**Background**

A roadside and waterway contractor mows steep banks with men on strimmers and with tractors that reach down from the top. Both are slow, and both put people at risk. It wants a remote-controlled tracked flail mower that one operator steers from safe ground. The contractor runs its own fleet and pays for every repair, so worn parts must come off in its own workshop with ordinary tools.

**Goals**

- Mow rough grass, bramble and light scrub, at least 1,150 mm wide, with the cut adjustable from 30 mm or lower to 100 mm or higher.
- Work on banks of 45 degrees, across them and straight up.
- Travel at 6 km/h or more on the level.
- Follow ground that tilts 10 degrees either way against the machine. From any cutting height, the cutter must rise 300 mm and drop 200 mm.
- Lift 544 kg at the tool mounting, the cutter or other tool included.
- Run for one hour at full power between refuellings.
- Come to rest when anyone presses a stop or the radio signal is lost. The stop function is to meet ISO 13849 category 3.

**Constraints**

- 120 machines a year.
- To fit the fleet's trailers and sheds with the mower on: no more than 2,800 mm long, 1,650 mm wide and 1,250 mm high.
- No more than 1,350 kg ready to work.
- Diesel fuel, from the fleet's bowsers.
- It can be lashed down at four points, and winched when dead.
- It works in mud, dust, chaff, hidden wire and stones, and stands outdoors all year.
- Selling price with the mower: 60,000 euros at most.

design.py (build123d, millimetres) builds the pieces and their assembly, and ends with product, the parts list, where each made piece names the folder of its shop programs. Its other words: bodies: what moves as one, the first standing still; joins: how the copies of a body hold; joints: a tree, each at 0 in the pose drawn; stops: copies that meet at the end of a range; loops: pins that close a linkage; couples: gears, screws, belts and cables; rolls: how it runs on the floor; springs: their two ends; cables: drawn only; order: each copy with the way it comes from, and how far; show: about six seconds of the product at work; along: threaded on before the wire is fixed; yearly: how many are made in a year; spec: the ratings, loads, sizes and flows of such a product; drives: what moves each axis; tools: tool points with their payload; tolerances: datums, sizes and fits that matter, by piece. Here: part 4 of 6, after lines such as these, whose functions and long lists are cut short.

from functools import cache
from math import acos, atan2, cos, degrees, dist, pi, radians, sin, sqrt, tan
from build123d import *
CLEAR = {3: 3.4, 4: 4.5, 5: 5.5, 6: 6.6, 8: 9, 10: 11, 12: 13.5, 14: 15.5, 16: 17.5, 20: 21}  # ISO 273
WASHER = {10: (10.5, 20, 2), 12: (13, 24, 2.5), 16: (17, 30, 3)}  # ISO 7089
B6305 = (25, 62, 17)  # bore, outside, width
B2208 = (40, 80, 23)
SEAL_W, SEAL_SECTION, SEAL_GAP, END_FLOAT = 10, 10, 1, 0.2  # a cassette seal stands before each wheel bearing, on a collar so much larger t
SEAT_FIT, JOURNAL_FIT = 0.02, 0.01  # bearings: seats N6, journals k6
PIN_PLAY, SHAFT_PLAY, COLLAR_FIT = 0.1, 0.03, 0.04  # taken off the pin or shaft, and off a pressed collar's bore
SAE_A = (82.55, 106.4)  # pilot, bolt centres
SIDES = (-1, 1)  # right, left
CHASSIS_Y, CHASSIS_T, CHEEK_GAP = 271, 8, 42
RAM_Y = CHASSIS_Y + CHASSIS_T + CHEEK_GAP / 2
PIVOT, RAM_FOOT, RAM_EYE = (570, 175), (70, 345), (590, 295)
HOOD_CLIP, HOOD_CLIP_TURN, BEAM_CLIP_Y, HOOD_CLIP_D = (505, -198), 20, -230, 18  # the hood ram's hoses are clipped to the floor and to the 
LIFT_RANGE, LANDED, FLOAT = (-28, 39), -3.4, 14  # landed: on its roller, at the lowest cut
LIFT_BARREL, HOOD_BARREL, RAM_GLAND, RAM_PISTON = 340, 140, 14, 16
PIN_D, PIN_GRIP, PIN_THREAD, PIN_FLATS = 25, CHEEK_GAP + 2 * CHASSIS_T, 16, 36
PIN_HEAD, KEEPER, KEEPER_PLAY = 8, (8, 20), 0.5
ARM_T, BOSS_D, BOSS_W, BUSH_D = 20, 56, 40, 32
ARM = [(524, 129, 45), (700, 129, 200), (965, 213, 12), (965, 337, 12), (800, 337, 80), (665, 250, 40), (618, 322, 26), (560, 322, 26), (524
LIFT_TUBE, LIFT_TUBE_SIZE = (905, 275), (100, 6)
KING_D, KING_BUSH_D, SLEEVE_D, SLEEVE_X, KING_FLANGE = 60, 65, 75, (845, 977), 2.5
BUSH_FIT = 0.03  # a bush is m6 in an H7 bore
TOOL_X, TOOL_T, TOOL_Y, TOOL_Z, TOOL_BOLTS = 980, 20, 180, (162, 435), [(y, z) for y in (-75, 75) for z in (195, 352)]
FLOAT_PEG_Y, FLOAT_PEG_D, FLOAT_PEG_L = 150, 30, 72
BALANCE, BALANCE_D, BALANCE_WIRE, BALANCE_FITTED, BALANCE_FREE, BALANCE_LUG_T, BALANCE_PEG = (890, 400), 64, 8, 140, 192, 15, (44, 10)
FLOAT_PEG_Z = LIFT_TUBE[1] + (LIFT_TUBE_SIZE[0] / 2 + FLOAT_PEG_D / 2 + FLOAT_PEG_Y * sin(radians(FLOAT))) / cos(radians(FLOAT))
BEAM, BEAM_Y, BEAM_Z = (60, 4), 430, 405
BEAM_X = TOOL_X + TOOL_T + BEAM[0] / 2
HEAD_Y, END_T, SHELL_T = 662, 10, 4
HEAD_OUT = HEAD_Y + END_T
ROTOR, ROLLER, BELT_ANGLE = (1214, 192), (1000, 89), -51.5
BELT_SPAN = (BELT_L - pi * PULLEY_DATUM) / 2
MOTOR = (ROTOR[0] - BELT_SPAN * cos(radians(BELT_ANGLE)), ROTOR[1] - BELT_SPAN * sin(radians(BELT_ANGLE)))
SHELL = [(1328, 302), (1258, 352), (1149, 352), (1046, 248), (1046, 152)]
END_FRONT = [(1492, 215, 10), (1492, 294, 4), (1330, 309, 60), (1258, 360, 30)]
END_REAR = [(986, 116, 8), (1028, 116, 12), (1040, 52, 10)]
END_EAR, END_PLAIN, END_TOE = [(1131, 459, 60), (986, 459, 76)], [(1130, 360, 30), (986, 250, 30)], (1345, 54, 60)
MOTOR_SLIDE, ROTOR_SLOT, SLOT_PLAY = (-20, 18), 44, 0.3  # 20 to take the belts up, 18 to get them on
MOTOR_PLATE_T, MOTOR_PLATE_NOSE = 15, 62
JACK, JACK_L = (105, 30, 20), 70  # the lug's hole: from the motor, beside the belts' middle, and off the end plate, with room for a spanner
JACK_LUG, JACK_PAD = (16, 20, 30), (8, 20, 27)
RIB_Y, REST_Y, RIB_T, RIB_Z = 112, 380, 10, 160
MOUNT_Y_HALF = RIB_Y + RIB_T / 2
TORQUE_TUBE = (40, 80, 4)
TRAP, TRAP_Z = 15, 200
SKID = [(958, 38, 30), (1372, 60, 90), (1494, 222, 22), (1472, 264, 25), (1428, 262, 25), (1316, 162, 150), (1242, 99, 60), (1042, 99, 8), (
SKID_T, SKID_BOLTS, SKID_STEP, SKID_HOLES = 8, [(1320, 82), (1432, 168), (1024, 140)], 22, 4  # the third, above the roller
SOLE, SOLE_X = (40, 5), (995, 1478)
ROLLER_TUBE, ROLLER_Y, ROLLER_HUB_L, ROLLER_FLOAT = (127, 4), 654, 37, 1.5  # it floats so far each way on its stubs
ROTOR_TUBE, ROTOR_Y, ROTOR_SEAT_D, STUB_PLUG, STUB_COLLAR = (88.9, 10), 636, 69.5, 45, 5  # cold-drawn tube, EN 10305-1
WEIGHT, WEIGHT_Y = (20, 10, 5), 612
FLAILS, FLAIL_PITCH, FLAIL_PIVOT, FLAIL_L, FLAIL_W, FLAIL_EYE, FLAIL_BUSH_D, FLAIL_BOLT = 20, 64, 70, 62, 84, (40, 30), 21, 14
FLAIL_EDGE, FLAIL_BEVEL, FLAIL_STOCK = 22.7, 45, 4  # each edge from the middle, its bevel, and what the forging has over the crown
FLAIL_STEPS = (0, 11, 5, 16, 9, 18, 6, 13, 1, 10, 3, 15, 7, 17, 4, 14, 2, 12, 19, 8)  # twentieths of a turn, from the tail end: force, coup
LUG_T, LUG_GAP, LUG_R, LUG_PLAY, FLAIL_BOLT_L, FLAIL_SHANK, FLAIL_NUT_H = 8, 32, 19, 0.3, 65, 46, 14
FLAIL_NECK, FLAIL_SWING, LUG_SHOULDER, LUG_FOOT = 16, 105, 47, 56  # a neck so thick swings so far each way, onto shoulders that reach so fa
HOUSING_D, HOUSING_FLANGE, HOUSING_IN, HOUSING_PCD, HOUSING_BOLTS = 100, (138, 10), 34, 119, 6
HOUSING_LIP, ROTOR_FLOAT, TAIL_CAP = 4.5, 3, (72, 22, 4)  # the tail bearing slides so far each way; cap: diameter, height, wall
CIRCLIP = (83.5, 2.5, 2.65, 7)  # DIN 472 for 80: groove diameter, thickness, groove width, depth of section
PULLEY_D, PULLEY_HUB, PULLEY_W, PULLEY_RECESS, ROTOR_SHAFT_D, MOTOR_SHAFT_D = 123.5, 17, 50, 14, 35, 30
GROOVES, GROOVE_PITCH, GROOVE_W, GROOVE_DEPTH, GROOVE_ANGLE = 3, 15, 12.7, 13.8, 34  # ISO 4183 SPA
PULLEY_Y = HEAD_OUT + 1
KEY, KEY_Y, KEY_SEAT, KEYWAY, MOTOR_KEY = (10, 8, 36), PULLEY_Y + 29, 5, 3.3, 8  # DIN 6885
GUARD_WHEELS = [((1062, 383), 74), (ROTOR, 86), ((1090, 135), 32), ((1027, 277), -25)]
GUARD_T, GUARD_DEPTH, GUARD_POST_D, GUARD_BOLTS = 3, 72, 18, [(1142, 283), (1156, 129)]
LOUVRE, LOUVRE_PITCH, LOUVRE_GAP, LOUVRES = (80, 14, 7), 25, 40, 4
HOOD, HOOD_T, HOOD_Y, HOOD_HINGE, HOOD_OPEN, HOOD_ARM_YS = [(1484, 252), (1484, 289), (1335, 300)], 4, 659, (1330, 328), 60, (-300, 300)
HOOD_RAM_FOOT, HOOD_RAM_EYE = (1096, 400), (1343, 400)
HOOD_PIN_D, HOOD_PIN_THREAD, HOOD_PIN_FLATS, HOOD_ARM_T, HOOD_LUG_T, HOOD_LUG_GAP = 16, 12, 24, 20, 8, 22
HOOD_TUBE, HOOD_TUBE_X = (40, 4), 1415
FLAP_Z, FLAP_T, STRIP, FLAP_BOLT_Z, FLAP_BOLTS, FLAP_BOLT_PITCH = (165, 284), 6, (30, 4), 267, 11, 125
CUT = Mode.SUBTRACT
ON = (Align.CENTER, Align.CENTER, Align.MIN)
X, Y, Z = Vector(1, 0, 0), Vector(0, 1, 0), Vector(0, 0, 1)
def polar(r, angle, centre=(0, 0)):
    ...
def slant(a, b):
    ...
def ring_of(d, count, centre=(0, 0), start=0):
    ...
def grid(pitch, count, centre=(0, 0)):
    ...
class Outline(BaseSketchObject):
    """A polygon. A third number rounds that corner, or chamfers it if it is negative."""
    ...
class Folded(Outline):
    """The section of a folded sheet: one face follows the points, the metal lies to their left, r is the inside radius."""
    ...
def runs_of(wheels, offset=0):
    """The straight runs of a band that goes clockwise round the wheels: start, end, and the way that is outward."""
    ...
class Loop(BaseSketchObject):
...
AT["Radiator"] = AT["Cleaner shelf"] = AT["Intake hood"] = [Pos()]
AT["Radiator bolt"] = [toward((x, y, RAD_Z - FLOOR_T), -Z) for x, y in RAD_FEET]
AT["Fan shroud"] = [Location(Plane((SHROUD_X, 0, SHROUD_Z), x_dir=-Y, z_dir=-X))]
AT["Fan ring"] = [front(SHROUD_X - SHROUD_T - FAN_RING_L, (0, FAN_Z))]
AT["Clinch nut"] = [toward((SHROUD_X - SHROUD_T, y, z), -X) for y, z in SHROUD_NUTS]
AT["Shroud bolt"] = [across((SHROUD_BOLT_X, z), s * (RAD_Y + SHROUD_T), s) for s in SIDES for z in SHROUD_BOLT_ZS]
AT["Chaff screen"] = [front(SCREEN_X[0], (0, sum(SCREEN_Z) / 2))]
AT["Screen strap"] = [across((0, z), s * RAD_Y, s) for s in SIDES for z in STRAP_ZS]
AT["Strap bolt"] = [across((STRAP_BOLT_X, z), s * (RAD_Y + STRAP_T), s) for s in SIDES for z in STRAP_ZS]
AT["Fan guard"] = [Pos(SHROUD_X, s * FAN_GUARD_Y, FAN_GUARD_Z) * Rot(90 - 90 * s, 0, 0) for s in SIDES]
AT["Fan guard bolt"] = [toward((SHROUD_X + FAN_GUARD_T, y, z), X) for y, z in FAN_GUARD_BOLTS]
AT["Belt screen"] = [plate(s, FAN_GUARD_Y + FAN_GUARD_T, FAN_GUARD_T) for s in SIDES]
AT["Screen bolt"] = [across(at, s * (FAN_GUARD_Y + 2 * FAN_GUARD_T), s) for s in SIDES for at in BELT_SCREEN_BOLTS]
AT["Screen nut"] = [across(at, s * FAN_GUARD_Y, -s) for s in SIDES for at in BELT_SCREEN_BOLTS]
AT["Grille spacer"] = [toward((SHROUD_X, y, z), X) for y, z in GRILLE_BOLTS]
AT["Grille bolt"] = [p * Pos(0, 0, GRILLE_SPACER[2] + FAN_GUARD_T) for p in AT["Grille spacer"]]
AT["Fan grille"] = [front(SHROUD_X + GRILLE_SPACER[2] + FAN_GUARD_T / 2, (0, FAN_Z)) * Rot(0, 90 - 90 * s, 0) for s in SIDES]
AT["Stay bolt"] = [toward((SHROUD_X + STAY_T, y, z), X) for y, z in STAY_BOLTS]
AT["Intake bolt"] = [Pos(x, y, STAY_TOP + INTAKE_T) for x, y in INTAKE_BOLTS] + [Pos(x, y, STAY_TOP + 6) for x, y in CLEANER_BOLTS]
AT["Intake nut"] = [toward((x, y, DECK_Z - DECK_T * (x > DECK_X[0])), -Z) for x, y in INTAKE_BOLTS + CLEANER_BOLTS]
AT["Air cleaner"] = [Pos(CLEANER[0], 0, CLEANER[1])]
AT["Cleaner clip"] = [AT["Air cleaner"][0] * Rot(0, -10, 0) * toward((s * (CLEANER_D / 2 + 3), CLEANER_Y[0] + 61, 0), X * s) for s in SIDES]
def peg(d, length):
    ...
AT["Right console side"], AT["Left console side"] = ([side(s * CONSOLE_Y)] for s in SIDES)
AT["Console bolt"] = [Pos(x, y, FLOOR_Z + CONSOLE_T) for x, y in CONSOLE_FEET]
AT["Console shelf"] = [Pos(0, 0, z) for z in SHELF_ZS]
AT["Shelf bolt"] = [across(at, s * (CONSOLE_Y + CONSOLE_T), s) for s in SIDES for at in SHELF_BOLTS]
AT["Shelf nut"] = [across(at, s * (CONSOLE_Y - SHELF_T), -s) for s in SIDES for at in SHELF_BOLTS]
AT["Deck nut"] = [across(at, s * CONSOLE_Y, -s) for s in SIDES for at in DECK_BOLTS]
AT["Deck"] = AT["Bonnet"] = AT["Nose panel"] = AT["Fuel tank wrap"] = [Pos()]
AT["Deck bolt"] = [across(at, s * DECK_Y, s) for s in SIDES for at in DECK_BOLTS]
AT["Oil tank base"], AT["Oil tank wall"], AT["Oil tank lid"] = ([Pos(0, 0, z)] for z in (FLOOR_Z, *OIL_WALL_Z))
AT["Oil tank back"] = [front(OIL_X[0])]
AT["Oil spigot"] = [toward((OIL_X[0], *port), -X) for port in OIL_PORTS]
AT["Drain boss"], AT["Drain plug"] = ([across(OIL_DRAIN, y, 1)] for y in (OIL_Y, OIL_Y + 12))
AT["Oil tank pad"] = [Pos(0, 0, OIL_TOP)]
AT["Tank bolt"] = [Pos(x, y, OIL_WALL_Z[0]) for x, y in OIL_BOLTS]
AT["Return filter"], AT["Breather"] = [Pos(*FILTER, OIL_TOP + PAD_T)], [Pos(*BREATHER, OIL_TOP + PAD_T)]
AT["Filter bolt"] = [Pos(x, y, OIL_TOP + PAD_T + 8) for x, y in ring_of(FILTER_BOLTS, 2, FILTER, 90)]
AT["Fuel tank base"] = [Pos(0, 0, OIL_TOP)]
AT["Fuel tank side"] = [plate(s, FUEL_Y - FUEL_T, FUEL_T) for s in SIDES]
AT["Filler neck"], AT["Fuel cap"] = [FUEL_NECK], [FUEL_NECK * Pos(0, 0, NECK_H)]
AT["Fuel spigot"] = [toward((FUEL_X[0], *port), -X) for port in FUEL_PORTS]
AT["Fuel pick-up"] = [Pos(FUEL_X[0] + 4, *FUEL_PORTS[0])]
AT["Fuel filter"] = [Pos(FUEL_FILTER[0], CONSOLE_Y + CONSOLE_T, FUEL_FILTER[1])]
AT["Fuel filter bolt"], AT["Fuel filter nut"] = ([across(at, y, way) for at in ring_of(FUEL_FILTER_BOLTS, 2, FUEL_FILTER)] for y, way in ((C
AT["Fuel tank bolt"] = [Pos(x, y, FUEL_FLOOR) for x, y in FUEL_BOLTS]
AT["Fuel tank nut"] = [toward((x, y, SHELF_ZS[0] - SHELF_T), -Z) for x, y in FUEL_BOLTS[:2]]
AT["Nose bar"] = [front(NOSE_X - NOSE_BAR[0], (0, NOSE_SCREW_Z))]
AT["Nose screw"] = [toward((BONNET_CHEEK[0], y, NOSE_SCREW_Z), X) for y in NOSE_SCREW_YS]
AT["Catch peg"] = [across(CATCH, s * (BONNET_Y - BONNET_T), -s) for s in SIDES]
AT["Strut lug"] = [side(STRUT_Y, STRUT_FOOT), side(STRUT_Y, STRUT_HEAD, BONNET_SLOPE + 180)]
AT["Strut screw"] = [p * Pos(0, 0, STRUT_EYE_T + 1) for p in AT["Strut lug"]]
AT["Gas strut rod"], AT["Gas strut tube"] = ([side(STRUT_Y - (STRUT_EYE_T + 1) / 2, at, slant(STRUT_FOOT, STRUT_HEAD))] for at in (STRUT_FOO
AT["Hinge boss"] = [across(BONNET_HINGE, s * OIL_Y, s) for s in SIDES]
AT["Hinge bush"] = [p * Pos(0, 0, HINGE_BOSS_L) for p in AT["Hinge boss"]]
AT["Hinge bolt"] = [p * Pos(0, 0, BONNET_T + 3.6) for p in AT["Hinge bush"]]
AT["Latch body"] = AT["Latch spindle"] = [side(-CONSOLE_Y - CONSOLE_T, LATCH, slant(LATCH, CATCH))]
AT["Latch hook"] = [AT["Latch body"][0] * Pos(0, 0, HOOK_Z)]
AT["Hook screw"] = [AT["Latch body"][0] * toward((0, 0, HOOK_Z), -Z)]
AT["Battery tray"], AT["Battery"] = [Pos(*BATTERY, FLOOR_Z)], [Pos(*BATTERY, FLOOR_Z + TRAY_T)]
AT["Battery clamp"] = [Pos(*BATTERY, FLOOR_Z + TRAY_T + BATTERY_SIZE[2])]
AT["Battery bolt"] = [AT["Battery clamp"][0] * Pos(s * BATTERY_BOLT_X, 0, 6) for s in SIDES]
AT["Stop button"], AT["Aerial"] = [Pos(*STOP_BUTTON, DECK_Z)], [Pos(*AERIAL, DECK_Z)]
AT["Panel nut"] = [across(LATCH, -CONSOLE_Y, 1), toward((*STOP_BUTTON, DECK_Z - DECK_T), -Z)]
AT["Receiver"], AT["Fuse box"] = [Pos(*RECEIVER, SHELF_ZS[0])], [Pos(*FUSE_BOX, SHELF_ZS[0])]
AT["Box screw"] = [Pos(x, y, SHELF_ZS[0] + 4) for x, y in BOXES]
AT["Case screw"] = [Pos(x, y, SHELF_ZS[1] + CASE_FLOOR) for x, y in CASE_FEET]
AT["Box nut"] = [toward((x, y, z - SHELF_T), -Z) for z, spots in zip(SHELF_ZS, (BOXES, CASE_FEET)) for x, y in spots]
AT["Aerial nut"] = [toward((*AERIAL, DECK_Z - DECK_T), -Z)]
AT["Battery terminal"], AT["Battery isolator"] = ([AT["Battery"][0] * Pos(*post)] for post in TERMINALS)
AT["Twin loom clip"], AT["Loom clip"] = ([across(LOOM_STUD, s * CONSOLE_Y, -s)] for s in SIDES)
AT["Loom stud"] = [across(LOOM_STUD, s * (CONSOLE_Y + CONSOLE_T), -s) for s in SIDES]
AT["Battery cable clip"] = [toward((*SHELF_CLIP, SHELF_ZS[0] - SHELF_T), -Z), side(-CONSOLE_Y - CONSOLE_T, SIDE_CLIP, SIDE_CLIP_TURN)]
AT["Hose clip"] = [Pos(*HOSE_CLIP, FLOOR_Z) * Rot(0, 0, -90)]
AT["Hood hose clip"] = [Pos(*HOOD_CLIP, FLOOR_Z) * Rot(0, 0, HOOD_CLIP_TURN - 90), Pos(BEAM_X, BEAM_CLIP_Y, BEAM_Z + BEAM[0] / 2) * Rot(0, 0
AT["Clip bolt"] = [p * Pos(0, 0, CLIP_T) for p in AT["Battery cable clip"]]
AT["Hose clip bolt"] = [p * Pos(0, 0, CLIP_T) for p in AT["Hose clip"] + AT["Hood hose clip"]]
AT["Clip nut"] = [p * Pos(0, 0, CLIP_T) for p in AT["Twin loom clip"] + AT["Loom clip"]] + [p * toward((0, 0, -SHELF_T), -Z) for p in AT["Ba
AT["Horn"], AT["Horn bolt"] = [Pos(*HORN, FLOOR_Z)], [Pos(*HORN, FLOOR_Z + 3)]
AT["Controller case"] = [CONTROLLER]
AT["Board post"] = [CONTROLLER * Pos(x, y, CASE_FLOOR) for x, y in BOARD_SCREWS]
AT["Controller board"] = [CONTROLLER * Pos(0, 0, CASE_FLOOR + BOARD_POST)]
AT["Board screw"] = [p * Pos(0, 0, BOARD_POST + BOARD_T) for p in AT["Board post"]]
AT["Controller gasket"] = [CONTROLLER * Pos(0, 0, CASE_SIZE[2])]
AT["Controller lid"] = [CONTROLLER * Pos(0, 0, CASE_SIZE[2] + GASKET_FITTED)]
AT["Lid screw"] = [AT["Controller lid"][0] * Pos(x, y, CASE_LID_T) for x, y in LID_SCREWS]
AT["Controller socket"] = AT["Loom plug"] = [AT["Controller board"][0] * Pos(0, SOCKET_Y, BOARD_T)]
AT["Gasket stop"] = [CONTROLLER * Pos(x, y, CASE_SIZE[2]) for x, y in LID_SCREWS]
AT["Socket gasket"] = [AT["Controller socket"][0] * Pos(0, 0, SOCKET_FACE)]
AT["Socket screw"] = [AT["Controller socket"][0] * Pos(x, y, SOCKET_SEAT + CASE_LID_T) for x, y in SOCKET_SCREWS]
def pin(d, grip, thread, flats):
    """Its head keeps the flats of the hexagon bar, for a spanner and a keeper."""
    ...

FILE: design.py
def keeper(pin_place, flats):
    return pin_place * Pos(0, -flats / 2 - KEEPER_PLAY - KEEPER[0] / 2, KEEPER[0] / 2) * Rot(0, 90, 0)


def ram_lengths(foot, eye, pivot, angles):
    """From pin to pin, shut and open."""
    return sorted(dist(foot, polar(dist(pivot, eye), slant(pivot, eye) + a, pivot)) for a in angles)


def ram_barrel(bore, outside, rod_d, length, stroke, eye, eye_w, pin_d):
    """Drawn from the foot's pin, along x, with a port at each end. Its piston stops at both ends of the bore."""
    start = eye / 2 + outside * 0.3
    with BuildPart() as barrel:
        rod((start, 0, 0), X, outside, length - start, 3)
        rod((0, 0, -eye_w / 2), Z, eye, eye_w)
        block((0, start + 2), (-eye * 0.35, eye * 0.35), (-eye_w / 2, eye_w / 2))
        for x in ram_ports(length, stroke):
            rod((x, 0, 0), Y, 18, outside / 2 + 14, 2)
        rod((length - RAM_GLAND, 0, 0), -X, bore, stroke + RAM_PISTON, mode=CUT)
        rod((length, 0, 0), -X, rod_d + 0.1, RAM_GLAND, mode=CUT)
        drill([(0, 0, -eye_w)], Z, pin_d, 2 * eye_w)
    return barrel.part


def ram_ports(length, stroke):
    return length - RAM_GLAND - stroke - RAM_PISTON, length - RAM_GLAND - 6


def ram_rod(bore, rod_d, length, eye, throat, gap, grip, pin_d):
    """Drawn from the clevis pin; the rod and its piston reach back along -x."""
    with BuildPart() as piece:
        rod((0, 0, -grip / 2), Z, eye, grip)
        block((-throat - 10, 0), (-eye / 2, eye / 2), (-grip / 2, grip / 2))
        block((-throat, eye), (-eye, eye), (-gap / 2, gap / 2), mode=CUT)
        rod((-throat - 5, 0, 0), -X, rod_d, length - throat - 5)
        rod((-length, 0, 0), -X, bore - 0.1, RAM_PISTON)
        drill([(0, 0, -grip)], Z, pin_d, 2 * grip)
    return piece.part


LIFT_SHUT, LIFT_OPEN = ram_lengths(RAM_FOOT, RAM_EYE, PIVOT, LIFT_RANGE)
HOOD_SHORT, HOOD_LONG = ram_lengths(HOOD_RAM_FOOT, HOOD_RAM_EYE, HOOD_HINGE, (0, HOOD_OPEN))


def make_lift_ram_barrel():
    return ram_barrel(50, 60, 25, LIFT_BARREL, LIFT_OPEN - LIFT_SHUT, 48, CHEEK_GAP - 1, PIN_D)


def make_lift_ram_rod():
    return ram_rod(50, 25, LIFT_OPEN - LIFT_BARREL + RAM_GLAND, 48, 80, ARM_T + 2, PIN_GRIP, PIN_D)


def make_lift_arm():
    with BuildPart() as arm:
        with BuildSketch():
            Outline(ARM)
            holes(BOSS_D + 0.4, [PIVOT])
            holes(BUSH_D, [RAM_EYE])
            holes(40, [LIFT_TUBE])  # vent and drain
        extrude(amount=ARM_T)
    return arm.part


def make_pivot_boss():
    return sleeve(BUSH_D, BOSS_D, BOSS_W, 0.8)


def make_pin_bush(length):
    return sleeve(PIN_D, BUSH_D + BUSH_FIT, length)


def make_lift_tube():
    size, wall = LIFT_TUBE_SIZE
    with BuildPart() as tube:
        add(box_tube(size, size, wall, 2 * RAM_Y - ARM_T))
        drill([(-size, 0, 0)], X, SLEEVE_D + 0.2, 2 * size)
    return tube.part


def make_float_sleeve():
    return sleeve(KING_BUSH_D, SLEEVE_D, SLEEVE_X[1] - SLEEVE_X[0], 0.8)


def make_float_bush():
    bore, outside = (KING_D + PIN_PLAY) / 2, (KING_BUSH_D + BUSH_FIT) / 2
    return turned([(bore, KING_FLANGE - 60, -0.5), (outside, KING_FLANGE - 60, -0.8), (outside, 0), (SLEEVE_D / 2, 0), (SLEEVE_D / 2, KING_FLANGE), (bore, KING_FLANGE, -0.8)])


KING_END = SLEEVE_X[0] - KING_FLANGE - 0.8


def make_king_pin():
    """Drawn from the tool plate's front face, in front of which its head is welded."""
    end = KING_END - TOOL_X - TOOL_T
    return turned([(0, 10), (38, 10, -1), (38, 0), (KING_D / 2, 0), (KING_D / 2, end, -1.5), *tapped_end(20, 36, end, 1)])


def make_king_washer():
    return sleeve(CLEAR[20], SLEEVE_D, 10, 0.8)


def make_tool_plate():
    z0, z1 = TOOL_Z
    with BuildPart() as piece:
        with BuildSketch():
            Outline([(-110, z0, 20), (110, z0, 20), (TOOL_Y, 340, 40), (TOOL_Y, z1 - 8, 12), (-TOOL_Y, z1 - 8, 12), (-TOOL_Y, 340, 40)])
            holes(KING_D + 0.3, [(0, LIFT_TUBE[1])])
            holes(FLOAT_PEG_D + 0.2, [(s * FLOAT_PEG_Y, FLOAT_PEG_Z) for s in SIDES])
            holes(CLEAR[16], TOOL_BOLTS)
        extrude(amount=TOOL_T)
    return piece.part


def make_float_peg():
    return peg(FLOAT_PEG_D, FLOAT_PEG_L)


def make_balance_spring():
    """Carries the weight of the belt drive at the head's right end, so that the head floats level."""
    return make_ring(BALANCE_D - 2 * BALANCE_WIRE, BALANCE_D, BALANCE_FITTED)


def spring_plate(corners):
    with BuildPart() as piece:
        with BuildSketch():
            Outline(corners)
        extrude(amount=BALANCE_LUG_T)
    return piece.part


def make_spring_post():
    (x, z), r, foot = BALANCE, BALANCE_D / 2 + 1, LIFT_TUBE[1] + LIFT_TUBE_SIZE[0] / 2
    return spring_plate([(x - 20, foot), (x + r, foot), (x + r, z + r, r - 1), (x - r, z + r, r - 1), (x - r, z - r, 20)])


def make_spring_lug():
    (x, z), r = BALANCE, BALANCE_D / 2 + 1
    return spring_plate([(TOOL_X, z - r - 20), (TOOL_X, z + 22), (x, z + r, 20), (x - r, z + r, r - 3), (x - r, z - r, r - 3), (x, z - r, 10)])


def make_spring_peg():
    d, length = BALANCE_PEG
    return turned([(6, 0), (d / 2, 0), (d / 2, length, -3), (6, length, -2)])


def make_hitch_beam():
    with BuildPart() as beam:
        add(box_tube(BEAM[0], *BEAM, 2 * BEAM_Y))
        drill([(0, BEAM[0] / 2, -BEAM_CLIP_Y)], -Y, 6, BEAM[1])  # for a hose clip
    return beam.part


AT["Lift arm"] = [plate(s, RAM_Y - ARM_T / 2, ARM_T) for s in SIDES]
AT["Pivot boss"] = AT["Pivot bush"] = [across(PIVOT, s * (RAM_Y - BOSS_W / 2), s) for s in SIDES]
AT["Eye bush"] = [across(RAM_EYE, s * (RAM_Y - ARM_T / 2), s) for s in SIDES]
AT["Lift tube"] = [side(0, LIFT_TUBE)]
AT["Float sleeve"] = [toward((SLEEVE_X[0], 0, LIFT_TUBE[1]), X)]
AT["Float bush"] = [toward((x, 0, LIFT_TUBE[1]), X * s) for x, s in zip(SLEEVE_X, SIDES)]
AT["Lift ram barrel"] = [side(s * RAM_Y, RAM_FOOT, slant(RAM_FOOT, RAM_EYE)) for s in SIDES]
AT["Lift ram rod"] = [side(s * RAM_Y, RAM_EYE, slant(RAM_FOOT, RAM_EYE)) for s in SIDES]
PIN_HEADS = [(at, s, -1 if at == RAM_FOOT else s) for at in (PIVOT, RAM_FOOT, RAM_EYE) for s in SIDES]  # the left ram's foot has its nut outside, clear of the battery
AT["Pivot pin"] = [across(at, s * RAM_Y + head * PIN_GRIP / 2, head) * Rot(0, 0, 90 + 90 * head) for at, s, head in PIN_HEADS]
AT["Pin keeper"] = [keeper(p, PIN_FLATS) for p in AT["Pivot pin"][:4]]
AT["Pin washer"] = [p * toward((0, 0, -PIN_GRIP), -Z) for p in AT["Pivot pin"]]
AT["Pin nut"] = [p * Pos(0, 0, WASHER[PIN_THREAD][2]) for p in AT["Pin washer"]]
AT["Tool plate"] = [front(TOOL_X)]
AT["King pin"] = [toward((TOOL_X + TOOL_T, 0, LIFT_TUBE[1]), X)]
AT["King washer"] = [toward((KING_END, 0, LIFT_TUBE[1]), -X)]
AT["King bolt"] = [AT["King washer"][0] * Pos(0, 0, 10)]
AT["Float peg"] = [toward((TOOL_X + TOOL_T - 1, s * FLOAT_PEG_Y, FLOAT_PEG_Z), -X) for s in SIDES]
AT["Spring post"], AT["Spring lug"] = [side(-BALANCE_FITTED)], [side(BALANCE_LUG_T)]
AT["Spring peg"] = [across(BALANCE, -BALANCE_FITTED, 1), across(BALANCE, 0, -1)]
AT["Balance spring"] = AT["Spring peg"][:1]
AT["Hitch beam"] = [side(0, (BEAM_X, BEAM_Z))]
AT["Hitch bolt"] = [toward((TOOL_X, y, z), -X) for y, z in TOOL_BOLTS]

# ================================================================ Flail head

SHELL_R = 12
MOUNT_X = TOOL_X + TOOL_T
BEAM_SEAT = BEAM_Z - BEAM[0] / 2
MOTOR_BOLTS = ring_of(SAE_A[1], 2, MOTOR, BELT_ANGLE + 90)
HOUSING_HOLES, SLOT_BOLT = ring_of(HOUSING_PCD, HOUSING_BOLTS), (0, -HOUSING_PCD / 2)


def on_line(a, b, x):
    """The point at x on the line from a to b."""
    return x, a[1] + (b[1] - a[1]) * (x - a[0]) / (b[0] - a[0])


def make_head_shell():
    with BuildPart() as shell:
        with BuildSketch():
            Folded(SHELL, SHELL_T, SHELL_R - SHELL_T)
        extrude(amount=HEAD_Y, both=True)
    return shell.part


def end_plate_holes():
    holes(HOUSING_D + 0.3, [ROTOR])
    holes(8, [(ROTOR[0] + x, ROTOR[1] + y) for x, y in HOUSING_HOLES])
    holes(12, SKID_BOLTS)


def make_drive_end_plate():
    """The motor slides in slots to tension the belts, and the rotor's stub comes up through the slot below its bearing."""
    with BuildPart() as piece:
        with BuildSketch():
            Outline(END_FRONT + END_EAR + END_REAR + [END_TOE])
            end_plate_holes()
            with Locations(ROTOR):
                Rectangle(ROTOR_SLOT, ROTOR[1], align=(Align.CENTER, Align.MAX), mode=CUT)
            for spots, width in (([MOTOR], SAE_A[0] + 0.5), (MOTOR_BOLTS, CLEAR[10])):
                with Locations(*(polar(sum(MOTOR_SLIDE) / 2, BELT_ANGLE, at) for at in spots)):
                    SlotCenterToCenter(MOTOR_SLIDE[1] - MOTOR_SLIDE[0], width, rotation=BELT_ANGLE, mode=CUT)
        extrude(amount=END_T)
    return piece.part


def make_slot_plate():
    """Fills the drive end plate's slot once the rotor is in, and hangs on the housing's lowest bolt; drawn from the rotor's axis."""
    half, foot = ROTOR_SLOT / 2 - SLOT_PLAY, END_TOE[1] - ROTOR[1]
    with BuildPart() as piece:
        with BuildSketch():
            Outline([(-half, foot, 2), (half, foot, 2), (half, 0), (-half, 0)])
            holes(HOUSING_D + SLOT_PLAY, [(0, 0)])
            holes(8, [SLOT_BOLT])
        extrude(amount=END_T)
    return piece.part


def make_tail_end_plate():
    with BuildPart() as piece:
        with BuildSketch():
            Outline(END_FRONT + END_PLAIN + END_REAR + [END_TOE])
            end_plate_holes()
        extrude(amount=END_T)
    return piece.part


def rib_outline(foot):
    """Follows the shell's back; the hitch beam lies in its notch."""
    back, notch = MOUNT_X + TOOL_T, MOUNT_X + BEAM[0] + 1
    return [(back, foot), (SHELL[3][0], foot), (*SHELL[3], SHELL_R), on_line(SHELL[3], SHELL[2], 1139), (notch + 22, BEAM_Z, 8), (notch, BEAM_Z, 3), (notch, BEAM_SEAT, 3), (back, BEAM_SEAT, 3)]


def make_head_rib():
    with BuildPart() as rib:
        with BuildSketch():
            Outline(rib_outline(RIB_Z))
            holes(10, [((MOUNT_X + TOOL_T + SHELL[3][0]) / 2 - 2, RIB_Z + 14)])  # vents and drains the torque tube
        extrude(amount=RIB_T / 2, both=True)
    return rib.part


def make_beam_rest():
    """A rib that stands on the torque tube."""
    with BuildPart() as rest:
        with BuildSketch():
            Outline(rib_outline(RIB_Z + TORQUE_TUBE[1]))
        extrude(amount=RIB_T / 2, both=True)
    return rest.part


def make_torque_tube():
    """Welded along the shell's back, it carries an end plate from the mount."""
    return box_tube(*TORQUE_TUBE, HEAD_Y - MOUNT_Y_HALF)

def make_mount_plate():
    with BuildPart() as piece:
        with BuildSketch():
            with Locations((0, (RIB_Z + BEAM_SEAT - 1) / 2)):
                RectangleRounded(2 * MOUNT_Y_HALF, BEAM_SEAT - 1 - RIB_Z, 3)
            holes(96, [(0, LIFT_TUBE[1])])
            holes(16, TOOL_BOLTS)
        extrude(amount=TOOL_T)
    return piece.part


def make_wire_trap():
    return bar(TRAP, TRAP, 2 * HEAD_Y - 40)


def make_skid():
    """Carries the rear roller, which the head lands on at each of the four holes; they set the height of cut to 20, 53, 86 and 118."""
    with BuildPart() as skid:
        with BuildSketch():
            Outline(SKID)
            holes(CLEAR[12], [ROLLER])
            holes(CLEAR[12], [(x, z + k * SKID_STEP) for x, z in SKID_BOLTS for k in range(SKID_HOLES)])
        extrude(amount=SKID_T)
    return skid.part


def make_skid_sole():
    """Rolled to the skid's toe and welded under it. It runs 7 or more above level ground, and carries the head over humps."""
    heel, toe, nose = SKID[:3]
    with BuildPart() as sole:
        with BuildSketch():
            Folded([on_line(toe, nose, SOLE_X[1]), toe[:2], on_line(heel, toe, SOLE_X[0])], SOLE[1], toe[2])
        extrude(amount=SOLE[0])
    return sole.part


def make_roller_tube():
    d, wall = ROLLER_TUBE
    return make_ring(d - 2 * wall, d, 2 * (ROLLER_Y - 6))


def make_roller_hub():
    """Drawn from its outer face."""
    d, wall = ROLLER_TUBE
    plug, seat = d / 2 - wall - 0.15, wheel_seat(B6305, 0, HUB_BEARING_IN)
    return turned([seat[0], (d / 2, 0, -1), (d / 2, -6), (plug, -6), (plug, -ROLLER_HUB_L, -1.5), (25, -ROLLER_HUB_L), (25, seat[1][1]), seat[1]])


def make_roller_stub():
    """Drawn from the roller's end. The seal runs on its shoulder; the bearing slides on it, so that the skids put no end load on the roller."""
    end, tip, shoulder = HEAD_OUT - ROLLER_Y, -HUB_BEARING_IN - B6305[2] - 4, ROLLER_FLOAT - HUB_BEARING_IN
    journal, land = (B6305[0] - SHAFT_PLAY) / 2, (B6305[0] + SEAL_SECTION) / 2
    return turned([(0, tip), (journal, tip, -0.8), (journal, shoulder), (land, shoulder, -0.8), (land, end, -0.8), *tapped_end(12, 22, end)])


def make_rotor_tube():
    """A seat in each end, ground true to its outside, centres a stub."""
    (d, wall), length, seat = ROTOR_TUBE, 2 * ROTOR_Y, STUB_PLUG + 1
    with BuildPart() as tube:
        add(make_ring(d - 2 * wall, d, length))
        drill([(0, 0, 0), (0, 0, length - seat)], Z, ROTOR_SEAT_D, seat)
    return tube.part


def make_balance_weight():
    """Drawn from the rotor's axis. One is welded on near each end, at the angle and of the length that the balancing machine asks for."""
    (length, height, t), r = WEIGHT, ROTOR_TUBE[0] / 2
    with BuildPart() as weight:
        with BuildSketch():
            Outline([(r - height, -length / 2), (r + height, -length / 2, 3), (r + height, length / 2, 3), (r - height, length / 2)])
            Circle(r, mode=CUT)
        extrude(amount=t / 2, both=True)
    return weight.part


BEARING_Y = PULLEY_Y - B2208[2]  # the inner face of a rotor bearing
SHAFT_END = PULLEY_Y + PULLEY_HUB + PULLEY_W - PULLEY_RECESS
STUB_END, PULLEY_SEAT_END = PULLEY_Y - 0.5, SHAFT_END - 0.5
JOURNAL_D, PULLEY_SEAT_D = B2208[0] + JOURNAL_FIT, ROTOR_SHAFT_D - SHAFT_PLAY


def stub_root(stock):
    """The plug that is welded into the rotor tube, and the bearing's journal; z is the distance from the middle of the head.
    The stock is ground off between centres once the rotor is welded and straightened."""
    r, plug, journal, collar = ROTOR_TUBE[0] / 2, (ROTOR_SEAT_D - SHAFT_PLAY) / 2, JOURNAL_D / 2 + stock, ROTOR_Y + STUB_COLLAR
    return [(0, ROTOR_Y - STUB_PLUG), (plug, ROTOR_Y - STUB_PLUG, -2), (plug, ROTOR_Y), (r, ROTOR_Y), (r, collar, -1), (25, collar), (25, BEARING_Y), (journal, BEARING_Y), (journal, STUB_END, -0.8 - stock)]


def make_drive_stub(stock=0):
    r = PULLEY_SEAT_D / 2 + stock
    with BuildPart() as stub:
        add(turned([*stub_root(stock), (r, STUB_END), (r, PULLEY_SEAT_END, -1 - stock), *tapped_end(12, 24, PULLEY_SEAT_END)]))
        with BuildSketch(Plane.YZ.offset(ROTOR_SHAFT_D / 2 - KEY_SEAT)):
            with Locations((0, KEY_Y)):
                SlotOverall(KEY[2], KEY[0], rotation=90)
        extrude(amount=6, mode=CUT)
    return stub.part


def make_tail_stub(stock=0):
    return turned([*stub_root(stock), *tapped_end(12, 24, STUB_END)])


def make_key():
    with BuildPart() as key:
        with BuildSketch(Plane.YZ):
            SlotOverall(KEY[2], KEY[0], rotation=90)
        extrude(amount=KEY[1])
    return key.part


def make_flail_lug():
    """Drawn from the flail's pivot, x outward; its foot is cut to the rotor tube.
    A flail that is struck back lands flat on a shoulder, with its edge clear of the tube and the bearing housings."""
    root = polar(FLAIL_NECK / 2, FLAIL_SWING + 90)
    throat = root[0] + (LUG_R - root[1]) / tan(radians(FLAIL_SWING))
    flank = [(LUG_R, LUG_R, LUG_R), (throat, LUG_R, 3), (*polar(LUG_SHOULDER, FLAIL_SWING, root), 3), (-FLAIL_PIVOT, LUG_FOOT / 2, 0)]
    with BuildPart() as lug:
        with BuildSketch():
            Outline(flank + [(x, -y, c) for x, y, c in flank[::-1]])
            holes(ROTOR_TUBE[0], [(-FLAIL_PIVOT, 0)])
            holes(FLAIL_BOLT + 0.5, [(0, 0)])
        extrude(amount=LUG_T / 2, both=True)
    return lug.part


def flail_forging():
    """A T flail as it leaves the dies, which part on y = 0."""
    r, eye, foot = FLAIL_EYE[0] / 2, FLAIL_EYE[1] / 2, FLAIL_W / 2
    plan = [(-r - 3, eye, 5), (24, eye, 12), (49, foot, 5), (FLAIL_L + FLAIL_STOCK, foot, 2)]
    flank = [(-r, r, r), (12, r, 16), (24, FLAIL_NECK / 2, 10), (50, FLAIL_NECK / 2, 5), (FLAIL_L - 3, FLAIL_EDGE + 1, 1), (FLAIL_L + 2 * FLAIL_STOCK, FLAIL_EDGE + 1)]
    with BuildPart() as flail:
        with BuildSketch(Plane.XZ):
            Outline(plan + [(x, -z, c) for x, z, c in plan[::-1]])
        extrude(amount=FLAIL_EDGE + 2, taper=6, both=True)
        with BuildSketch():
            Outline(flank + [(p[0], -p[1], *p[2:]) for p in flank[::-1]])
        extrude(amount=foot, both=True, mode=Mode.INTERSECT)
    return flail.part


def make_flail():
    """A ground edge on each side lets the rotor cut both ways. The crown between them is flat, and so runs 2 inside their circle."""
    heel = polar(FLAIL_EDGE / 2 + 2, 180 + FLAIL_BEVEL, (FLAIL_L, FLAIL_EDGE))
    waste = [(FLAIL_L, FLAIL_EDGE), heel, (heel[0], 2 * FLAIL_EDGE), (2 * FLAIL_L, 2 * FLAIL_EDGE)]
    with BuildPart() as flail:
        add(flail_forging())
        Hole(FLAIL_BUSH_D / 2 + 0.25)
        with BuildSketch():
            Outline(waste[::-1] + [(x, -y) for x, y in waste])
        extrude(amount=FLAIL_W, both=True, mode=CUT)
    return flail.part


def make_flail_bush():
    return sleeve(FLAIL_BOLT + 0.5, FLAIL_BUSH_D, LUG_GAP - LUG_PLAY)


def housing_body(lip):
    """The corners of a flange, its pilot and the mouth of its seat, from under the flange. The lip covers the rotor's collar against wire and grass."""
    flange, t = HOUSING_FLANGE
    return [(flange / 2, t, -1), (flange / 2, 0), (HOUSING_D / 2, 0), (HOUSING_D / 2, -HOUSING_IN, -1), (46, -HOUSING_IN), (46, lip - HOUSING_IN), (B2208[1] / 2, lip - HOUSING_IN, -0.8)]


def make_drive_housing():
    """It locates the rotor: the bearing lies between a shoulder and a circlip."""
    t, seat, back, ring = HOUSING_FLANGE[1], B2208[1] / 2, PULLEY_Y - HEAD_OUT, BEARING_Y - HEAD_OUT
    groove = [(seat, ring - CIRCLIP[2]), (CIRCLIP[0] / 2, ring - CIRCLIP[2]), (CIRCLIP[0] / 2, ring), (seat, ring)]
    with BuildPart() as housing:
        add(turned([(27, t, -0.5), *housing_body(HOUSING_LIP), *groove, (seat, back), (35, back), (35, back + 2), (27, back + 2)]))
        drill([(x, y, 0) for x, y in [*HOUSING_HOLES, SLOT_BOLT]], Z, CLEAR[8], t)
    return housing.part


def make_tail_housing():
    """Blind, it shuts in the shaft's end. The bearing slides in it, as the welded lengths differ and the rotor warms."""
    t, back, (d, height, wall) = HOUSING_FLANGE[1], PULLEY_Y - HEAD_OUT + ROTOR_FLOAT, TAIL_CAP
    with BuildPart() as housing:
        add(turned([(0, height), (d / 2, height, -3), (d / 2, t), *housing_body(ROTOR_Y + STUB_COLLAR + ROTOR_FLOAT - HEAD_OUT + HOUSING_IN), (B2208[1] / 2, back), (28, back), (28, height - wall), (0, height - wall)]))
        drill([(x, y, 0) for x, y in HOUSING_HOLES], Z, CLEAR[8], t)
    return housing.part


def make_circlip():
    d, t, _, section = CIRCLIP
    with BuildPart() as ring:
        with BuildSketch():
            Circle(d / 2)
            Circle(d / 2 - section, mode=CUT)
            with Locations((0, d / 2)):
                Rectangle(18, 4 * section, mode=CUT)
            holes(3, [polar(d / 2 - 4.3, 90 + s * 20) for s in SIDES])
        extrude(amount=t)
    return ring.part


GROOVE_ZS = [PULLEY_HUB + z for z, _ in grid((GROOVE_PITCH, 0), (GROOVES, 1), (PULLEY_W / 2, 0))]


def groove_half(depth):
    return GROOVE_W / 2 - depth * tan(radians(GROOVE_ANGLE / 2))


def pulley(bore, key):
    """Three SPA grooves; drawn from the end of its hub."""
    r, end = PULLEY_D / 2, PULLEY_HUB + PULLEY_W
    grooves = [(r - depth, z + s * groove_half(depth)) for z in GROOVE_ZS for s, depth in ((-1, 0), (-1, GROOVE_DEPTH), (1, GROOVE_DEPTH), (1, 0))]
    with BuildPart() as piece:
        add(turned([(bore / 2, 0, -0.8), (25, 0, -0.5), (25, PULLEY_HUB), (r, PULLEY_HUB, -1), *grooves, (r, end, -1), (28, end, -0.5), (28, end - PULLEY_RECESS), (bore / 2, end - PULLEY_RECESS)]))
        block((0, bore / 2 + KEYWAY), (-key / 2, key / 2), (0, end), mode=CUT)
    return piece.part


def make_rotor_pulley():
    return pulley(ROTOR_SHAFT_D, KEY[0])


def make_motor_pulley():
    return pulley(MOTOR_SHAFT_D, MOTOR_KEY)


def make_shaft_washer():
    return sleeve(CLEAR[12], 50, 6)


def make_v_belt():
    """Drawn from the motor's axis toward the rotor's, about the middle of its groove."""
    r, span = PULLEY_D / 2, BELT_SPAN
    with BuildPart() as belt:
        with BuildSketch(Plane.YZ):
            Outline([(r - depth, s * groove_half(depth)) for s, depth in ((-1, 0), (-1, 10), (1, 10), (1, 0))])
        sweep(path=Wire([Edge.make_line((0, r), (span, r)), Edge.make_tangent_arc((span, r), X, (span, -r)), Edge.make_line((span, -r), (0, -r)), Edge.make_tangent_arc((0, -r), -X, (0, r))]), is_frenet=False)
    return belt.part


def make_motor_plate():
    """Slides with the motor, outside the end plate, and covers the slot. The motor's bolts go into it, and the jack screw bears on the pad at its nose."""
    ear, nose = SAE_A[1] / 2, MOTOR_PLATE_NOSE - 10
    with BuildPart() as piece:
        with BuildSketch():
            Loop([((-12, 0), 48), ((0, ear), 12), ((nose, 40), 10), ((nose, -40), 10), ((0, -ear), 12)])
            Circle(27, mode=CUT)
            holes(10, ring_of(SAE_A[1], 2, start=90))
        extrude(amount=MOTOR_PLATE_T)
    return piece.part


def make_jack_lug():
    with BuildPart() as lug:
        Box(*JACK_LUG, align=ON)
        drill([(-JACK_LUG[0] / 2, 0, JACK[2])], X, 10, JACK_LUG[0])
    return lug.part


def make_jack_pad():
    return bar(*JACK_PAD)


MOTOR_SHAFT_TAP = threads([(0, 0, SHAFT_END - 0.5 - HEAD_Y)], -Z, 12, 26)
MOTOR_PORTS = [(MOTOR[0] - 58, -HEAD_Y + y, MOTOR[1] + 56) for y in (124, 188)]
PORT_TAPS = threads([(Location(side(-HEAD_Y, MOTOR, BELT_ANGLE)).inverse() * Pos(*p)).position for p in MOTOR_PORTS], Vector(*polar(1, -BELT_ANGLE), 0), 27, 16, pitch=2)


def make_flail_motor():
    """An axial piston motor, drawn from its SAE A flange; the ports of its end block face the carrier, and its body is fluted behind the bolts."""
    with BuildPart() as motor:
        add(Rot(0, 0, 90) * two_bolt_flange(SAE_A, -18, 18, CLEAR[10]))
        rod((0, 0, 0), Z, SAE_A[0], 6)
        rod((0, 0, -14), -Z, 84, 50)
        rod((0, 0, -50), -Z, 100, 62, 10)
        with Locations(Rot(0, 0, -BELT_ANGLE)):
            block((-58, 26), (-16, 80), (-208, -104), 5)
        drill([(x, y, -18) for x, y in ring_of(SAE_A[1], 2, start=90)], -Z, 26, 100)
        drill([(0, 0, 6)], -Z, 40.1, 100)
        tap(PORT_TAPS)
    return motor.part


def make_motor_shaft():
    seat, end, r = PULLEY_Y - HEAD_Y, SHAFT_END - 0.5 - HEAD_Y, (MOTOR_SHAFT_D - SHAFT_PLAY) / 2
    with BuildPart() as shaft:
        add(turned([(0, -93.8), (20, -93.8), (20, seat), (r, seat), (r, end, -1), (0, end)]))
        block((10, MOTOR_SHAFT_D / 2 + 3), (-MOTOR_KEY / 2, MOTOR_KEY / 2), (seat + 8, end - 6))  # key
        tap(MOTOR_SHAFT_TAP)
    return shaft.part


COUPLER_L, SWEEP_D, SWEEP_BEND, SWEEP_L, SWEEP_FERRULE = 182, 20, (45, 35), 62, (32, 38)  # to the corner of the tail's bend; its angle and radius; from there to the ferrule's end
SWEEP_WAY = Vector(0, -sin(radians(SWEEP_BEND[0])), cos(radians(SWEEP_BEND[0])))
SWEEP_END = Z * COUPLER_L + SWEEP_WAY * SWEEP_L
COUPLER_THREAD = threads([(0, 0, 0)], -Z, 27, 14, male=True, pitch=2)


def make_quick_coupler():
    """Flat-face pair (ISO 16028, size 19) on an adaptor, with the hose's swept tail on its swivel nut."""
    with BuildPart() as coupler:
        add(turned([(0, -14), (13.5, -14, -1), (13.5, 0), (13.5, 50), (17, 50), (17, 84), (23, 84, -1), (23, 130, -1), (17, 130), (17, 150), (0, 150)]))
        for z in (0, 50, 150):
            add(Pos(0, 0, z) * hexagon(36, 12))
        pipe([Z * 150, Z * COUPLER_L, SWEEP_END - SWEEP_WAY * 10], SWEEP_D, SWEEP_BEND[1])
        rod(SWEEP_END, -SWEEP_WAY, *SWEEP_FERRULE, 2)
    return coupler.part


LOUVRES_AT = [polar(s * (LOUVRE_GAP + k * LOUVRE_PITCH), BELT_ANGLE, GUARD_BOLTS[0]) for s in SIDES for k in range(LOUVRES)]


def louvre(drop):
    """A hood that is open along y = -w / 2 and falls to its other three sides."""
    length, w, h = LOUVRE
    base = [(-length / 2, -w / 2, -drop), (length / 2, -w / 2, -drop), (length / 2, w / 2, -drop), (-length / 2, w / 2, -drop)]
    ridge = [(h - length / 2, -w / 2, h - drop), (length / 2 - h, -w / 2, h - drop)]
    sides = [base, [base[0], base[1], ridge[1], ridge[0]], [base[1], base[2], ridge[1]], [base[2], base[3], ridge[0], ridge[1]], [base[3], base[0], ridge[0]]]
    return Solid(Shell([Face(Wire.make_polygon(s)) for s in sides])).fix()


def make_belt_guard_face():
    places = [Pos(x, y, GUARD_T) * Rot(0, 0, BELT_ANGLE + 90) for x, y in LOUVRES_AT]
    with BuildPart() as face:
        with BuildSketch():
            Loop(GUARD_WHEELS)
            holes(CLEAR[8], GUARD_BOLTS)
        extrude(amount=GUARD_T)
        add([p * louvre(0) for p in places])
        add([p * louvre(GUARD_T) for p in places], mode=CUT)
    return face.part


def make_belt_guard_rim():
    """A strip rolled to the face's outline, with its seam underneath."""
    start, end, out = runs_of(GUARD_WHEELS)[1]
    with BuildPart() as rim:
        with BuildSketch():
            Loop(GUARD_WHEELS)
            Loop(GUARD_WHEELS, -GUARD_T, mode=CUT)
            with Locations(((start[0] + end[0]) / 2, (start[1] + end[1]) / 2)):
                Rectangle(4 * GUARD_T, 0.5, rotation=out, mode=CUT)
        extrude(amount=GUARD_DEPTH - 1)
    return rim.part


def make_guard_post():
    return turned([(0, 0), (GUARD_POST_D / 2, 0, -0.5), (GUARD_POST_D / 2, GUARD_DEPTH, -0.5), *tapped_end(8, 18, GUARD_DEPTH)])


FLAP_BOLT_YS = [y for y, _ in grid((FLAP_BOLT_PITCH, 0), (FLAP_BOLTS, 1))]


def make_hood():
    with BuildPart() as hood:
        with BuildSketch():
            Folded(HOOD, HOOD_T, 5)
        extrude(amount=HOOD_Y, both=True)
        drill([(HOOD[0][0], FLAP_BOLT_Z, y) for y in FLAP_BOLT_YS], -X, CLEAR[8], HOOD_T)
    return hood.part


def make_hood_tube():
    """Carries the ram's torque along the hood."""
    return box_tube(HOOD_TUBE[0], *HOOD_TUBE, 2 * HOOD_Y - 40)


def hood_foot(x0, x1):
    return [on_line(HOOD[2], HOOD[1], x) for x in (x0, x1)]


def make_hood_arm():
    x, z = HOOD_HINGE
    with BuildPart() as arm:
        with BuildSketch():
            Outline([*hood_foot(x + 20, x + 110), (x + 110, z - 26, 4), (x + 12, z + 19, 16), (x - 19, z + 19, 18), (x - 19, z - 19, 18), (x + 14, z - 19, 4)])
            holes(HOOD_PIN_D, [HOOD_HINGE])
        extrude(amount=HOOD_ARM_T / 2, both=True)
    return arm.part


def make_hood_lever():
    x, z = HOOD_RAM_EYE
    with BuildPart() as lever:
        with BuildSketch():
            Outline([*hood_foot(x + 2, x + 97), (x + 97, z - 96, 4), (x + 14, z + 19, 18), (x - 19, z + 19, 18), (x - 19, z - 20, 30)])
            holes(HOOD_PIN_D, [HOOD_RAM_EYE])
        extrude(amount=HOOD_ARM_T / 2, both=True)
    return lever.part


def make_hinge_lug():
    x, z = HOOD_HINGE
    with BuildPart() as lug:
        with BuildSketch():
            Outline([on_line(SHELL[1], SHELL[0], x - 60), on_line(SHELL[1], SHELL[0], x - 10), (x + 17, z - 17, 15), (x + 17, z + 18, 16), (x - 56, z + 22, 2)])
            holes(HOOD_PIN_D, [HOOD_HINGE])
        extrude(amount=HOOD_LUG_T)
    return lug.part


def make_ram_lug():
    """Its foot reaches from one fold of the shell to the next."""
    x, z = HOOD_RAM_FOOT
    with BuildPart() as lug:
        with BuildSketch():
            Outline([on_line(SHELL[3], SHELL[2], x - 44), on_line(SHELL[3], SHELL[2], x + 47), (x + 20, z - 38, 20), (x + 19, z + 19, 17), (x - 19, z + 19, 17), (x - 22, z - 44, 30)])
            holes(HOOD_PIN_D, [HOOD_RAM_FOOT])
        extrude(amount=HOOD_LUG_T)
    return lug.part


HOOD_PIN_GRIP = HOOD_LUG_GAP + 2 * HOOD_LUG_T


def make_hood_pin():
    return pin(HOOD_PIN_D, HOOD_PIN_GRIP, HOOD_PIN_THREAD, HOOD_PIN_FLATS)


def make_hood_ram_barrel():
    return ram_barrel(32, 40, 16, HOOD_BARREL, HOOD_LONG - HOOD_SHORT, 30, HOOD_LUG_GAP - 1, HOOD_PIN_D)


def make_hood_ram_rod():
    return ram_rod(32, 16, HOOD_LONG - HOOD_BARREL + RAM_GLAND, 30, 23, HOOD_LUG_GAP, HOOD_PIN_GRIP, HOOD_PIN_D)


def flap_blank(z0, z1, t):
    with BuildPart() as piece:
        with BuildSketch():
            with Locations((0, (z0 + z1) / 2)):
                RectangleRounded(2 * HOOD_Y, z1 - z0, 4)
            holes(CLEAR[8], [(y, FLAP_BOLT_Z) for y in FLAP_BOLT_YS])
        extrude(amount=t)
    return piece.part


def make_flap():
    return flap_blank(*FLAP_Z, FLAP_T)


def make_flap_strip():
    return flap_blank(FLAP_BOLT_Z - STRIP[0] / 2, FLAP_BOLT_Z + STRIP[0] / 2, STRIP[1])


SPINDLE = side(0, ROTOR)  # z points to the drive end
FLAIL_PLACES = [SPINDLE * Rot(0, 0, 360 * step / FLAILS) * Pos(FLAIL_PIVOT, 0, z) for step, (z, _) in zip(FLAIL_STEPS, grid((FLAIL_PITCH, 0), (FLAILS, 1)))]
MOTOR_PLACE = side(-HEAD_Y, MOTOR, BELT_ANGLE)
LUG_YS = (-HOOD_LUG_GAP / 2, HOOD_LUG_GAP / 2 + HOOD_LUG_T)

AT["Head shell"] = AT["Hood"] = AT["Hood lever"] = [side(0)]
AT["Drive end plate"], AT["Tail end plate"] = ([plate(s, HEAD_Y, END_T)] for s in SIDES)
AT["Head rib"], AT["Beam rest"] = ([side(s * y) for s in SIDES] for y in (RIB_Y, REST_Y))
AT["Torque tube"] = [side(s * (HEAD_Y + MOUNT_Y_HALF) / 2, (SHELL[3][0] - TORQUE_TUBE[0] / 2, RIB_Z + TORQUE_TUBE[1] / 2)) for s in SIDES]
AT["Mount plate"] = [front(MOUNT_X)]
AT["Wire trap"] = [side(0, (SHELL[4][0] + SHELL_T + TRAP / 2, TRAP_Z))]
AT["Skid"] = [plate(s, HEAD_OUT, SKID_T) for s in SIDES]
AT["Skid sole"] = [plate(s, HEAD_OUT, SOLE[0]) for s in SIDES]
AT["Skid washer"] = [across(at, s * (HEAD_OUT + SKID_T), s) for s in SIDES for at in SKID_BOLTS]
AT["Skid bolt"] = [p * Pos(0, 0, WASHER[12][2]) for p in AT["Skid washer"]]
AT["Roller tube"] = [across(ROLLER, 6 - ROLLER_Y, 1)]
AT["Roller hub"] = AT["Roller stub"] = HEAD_ROLLER_ENDS
AT["Rotor tube"] = [across(ROTOR, -ROTOR_Y, 1)]
AT["Balance weight"] = [SPINDLE * Rot(0, 0, 90 - 90 * s) * Pos(0, 0, s * WEIGHT_Y) for s in SIDES]
AT["Drive stub"], AT["Tail stub"] = ([across(ROTOR, 0, s)] for s in SIDES)
AT["Key"] = [SPINDLE * Pos(ROTOR_SHAFT_D / 2 - KEY_SEAT, 0, KEY_Y)]
AT["Flail"] = FLAIL_PLACES
AT["Flail lug"] = [p * Pos(0, 0, s * (LUG_GAP + LUG_T) / 2) for p in FLAIL_PLACES for s in SIDES]
AT["Flail bush"] = [p * Pos(0, 0, (LUG_PLAY - LUG_GAP) / 2) for p in FLAIL_PLACES]
FLAIL_HEADS = [p * Rot(180 * (p.position.Y < 0), 0, 0) for p in FLAIL_PLACES]  # each bolt draws out toward the middle of the head
AT["Flail bolt"] = [p * Pos(0, 0, LUG_GAP / 2 + LUG_T) * Rot(0, 0, 30) for p in FLAIL_HEADS]
AT["Flail nut"] = [p * toward((0, 0, -LUG_GAP / 2 - LUG_T), -Z) * Rot(0, 0, 30) for p in FLAIL_HEADS]
AT["Drive housing"], AT["Tail housing"] = ([across(ROTOR, s * HEAD_OUT, s)] for s in SIDES)
AT["Circlip"], AT["Slot plate"] = [across(ROTOR, -BEARING_Y, 1)], [side(-HEAD_Y, ROTOR)]
AT["Housing bolt"] = [AT[name][0] * Pos(x, y, HOUSING_FLANGE[1]) for name, spots in (("Drive housing", [*HOUSING_HOLES, SLOT_BOLT]), ("Tail housing", HOUSING_HOLES)) for x, y in spots]
AT["Rotor bearing inner"] = AT["Rotor bearing outer"] = [across(ROTOR, s * BEARING_Y, s) for s in SIDES]
AT["Rotor pulley"], AT["Motor pulley"] = [side(-PULLEY_Y, ROTOR)], [side(-PULLEY_Y, MOTOR, BELT_ANGLE)]
AT["Shaft washer"] = [across(ROTOR, -SHAFT_END, -1), across(ROTOR, PULLEY_Y, 1), across(MOTOR, -SHAFT_END, -1)]
AT["Shaft bolt"] = [p * Pos(0, 0, 6) for p in AT["Shaft washer"]]
AT["V belt"] = [side(-PULLEY_Y - z, MOTOR, BELT_ANGLE) for z in GROOVE_ZS]
AT["Flail motor"] = AT["Motor shaft"] = [MOTOR_PLACE]
AT["Motor washer"], AT["Motor bolt"] = ([across(at, y + 18 - HEAD_Y, 1) for at in MOTOR_BOLTS] for y in (0, WASHER[10][2]))
AT["Motor plate"] = [side(-HEAD_OUT, MOTOR, BELT_ANGLE)]
AT["Jack lug"] = [AT["Motor plate"][0] * Pos(*JACK[:2])]
AT["Jack pad"] = [AT["Motor plate"][0] * Pos(MOTOR_PLATE_NOSE + JACK_PAD[0] / 2, JACK[1], 1 + JACK_PAD[2] / 2)]
AT["Jack nut"], AT["Jack screw"] = ([AT["Motor plate"][0] * toward((x, *JACK[1:]), way)] for x, way in ((JACK[0] - JACK_LUG[0] / 2, -X), (MOTOR_PLATE_NOSE + JACK_PAD[0] + JACK_L, X)))
AT["Quick coupler"] = [toward(p, -X) for p in MOTOR_PORTS]
AT["Guard post"] = [across(at, -HEAD_OUT, -1) for at in GUARD_BOLTS]
AT["Belt guard rim"], AT["Belt guard face"] = [side(-HEAD_OUT - 1)], [side(-HEAD_OUT - GUARD_DEPTH)]
AT["Guard bolt"] = [p * Pos(0, 0, GUARD_DEPTH + GUARD_T) for p in AT["Guard post"]]
AT["Hood arm"] = [side(y) for y in HOOD_ARM_YS]
AT["Hood tube"] = [side(0, on_line(HOOD[2], HOOD[1], HOOD_TUBE_X), slant(HOOD[2], HOOD[1])) * Pos(0, -HOOD_T - HOOD_TUBE[0] / 2)]
AT["Hinge lug"] = [side(y + shift) for y in HOOD_ARM_YS for shift in LUG_YS]
AT["Ram lug"] = [side(y) for y in LUG_YS]
AT["Hood ram barrel"], AT["Hood ram rod"] = ([side(0, at, slant(HOOD_RAM_FOOT, HOOD_RAM_EYE))] for at in (HOOD_RAM_FOOT, HOOD_RAM_EYE))
AT["Hood pin"] = [across(at, y - HOOD_PIN_GRIP / 2, -1) * Rot(0, 0, -90 * (at == HOOD_HINGE)) for at, y in [*((HOOD_HINGE, y) for y in HOOD_ARM_YS), (HOOD_RAM_FOOT, 0), (HOOD_RAM_EYE, 0)]]
AT["Hood pin keeper"] = [keeper(p, HOOD_PIN_FLATS) for p in AT["Hood pin"][:3]]
AT["Hood washer"] = [p * toward((0, 0, -HOOD_PIN_GRIP), -Z) for p in AT["Hood pin"]]
AT["Hood nut"] = [p * Pos(0, 0, WASHER[HOOD_PIN_THREAD][2]) for p in AT["Hood washer"]]
AT["Flap"], AT["Flap strip"] = [front(HOOD[0][0])], [front(HOOD[0][0] + FLAP_T)]
AT["Flap nut"] = [toward((HOOD[0][0] - HOOD_T, y, FLAP_BOLT_Z), -X) for y in FLAP_BOLT_YS]
AT["Flap bolt"] = [toward((HOOD[0][0] + FLAP_T + STRIP[1], y, FLAP_BOLT_Z), X) for y in FLAP_BOLT_YS]


# ================================================================ Assembly


def copies(name, piece):
    return [place * piece for place in AT[name]]


if __name__ == "__main__":
    assembly = Compound(children=[
        *copies("Track", make_track()),  # Track
        *copies("Inner plate", make_inner_plate()),  # Inner plate
        *copies("Outer plate", make_outer_plate()),  # Outer plate
        *copies("Frame top", make_frame_top()),  # Frame top
        *copies("Frame tie", make_frame_tie()),  # Frame tie
        *copies("Guide bar", make_guide_bar()),  # Guide bar
        *copies("Guide shoe", make_guide_shoe()),  # Guide shoe
        *copies("Outer shoe bolt", make_bolt(10, 20)),  # Outer shoe bolt
        *copies("Inner shoe bolt", make_bolt(10, 25)),  # Inner shoe bolt
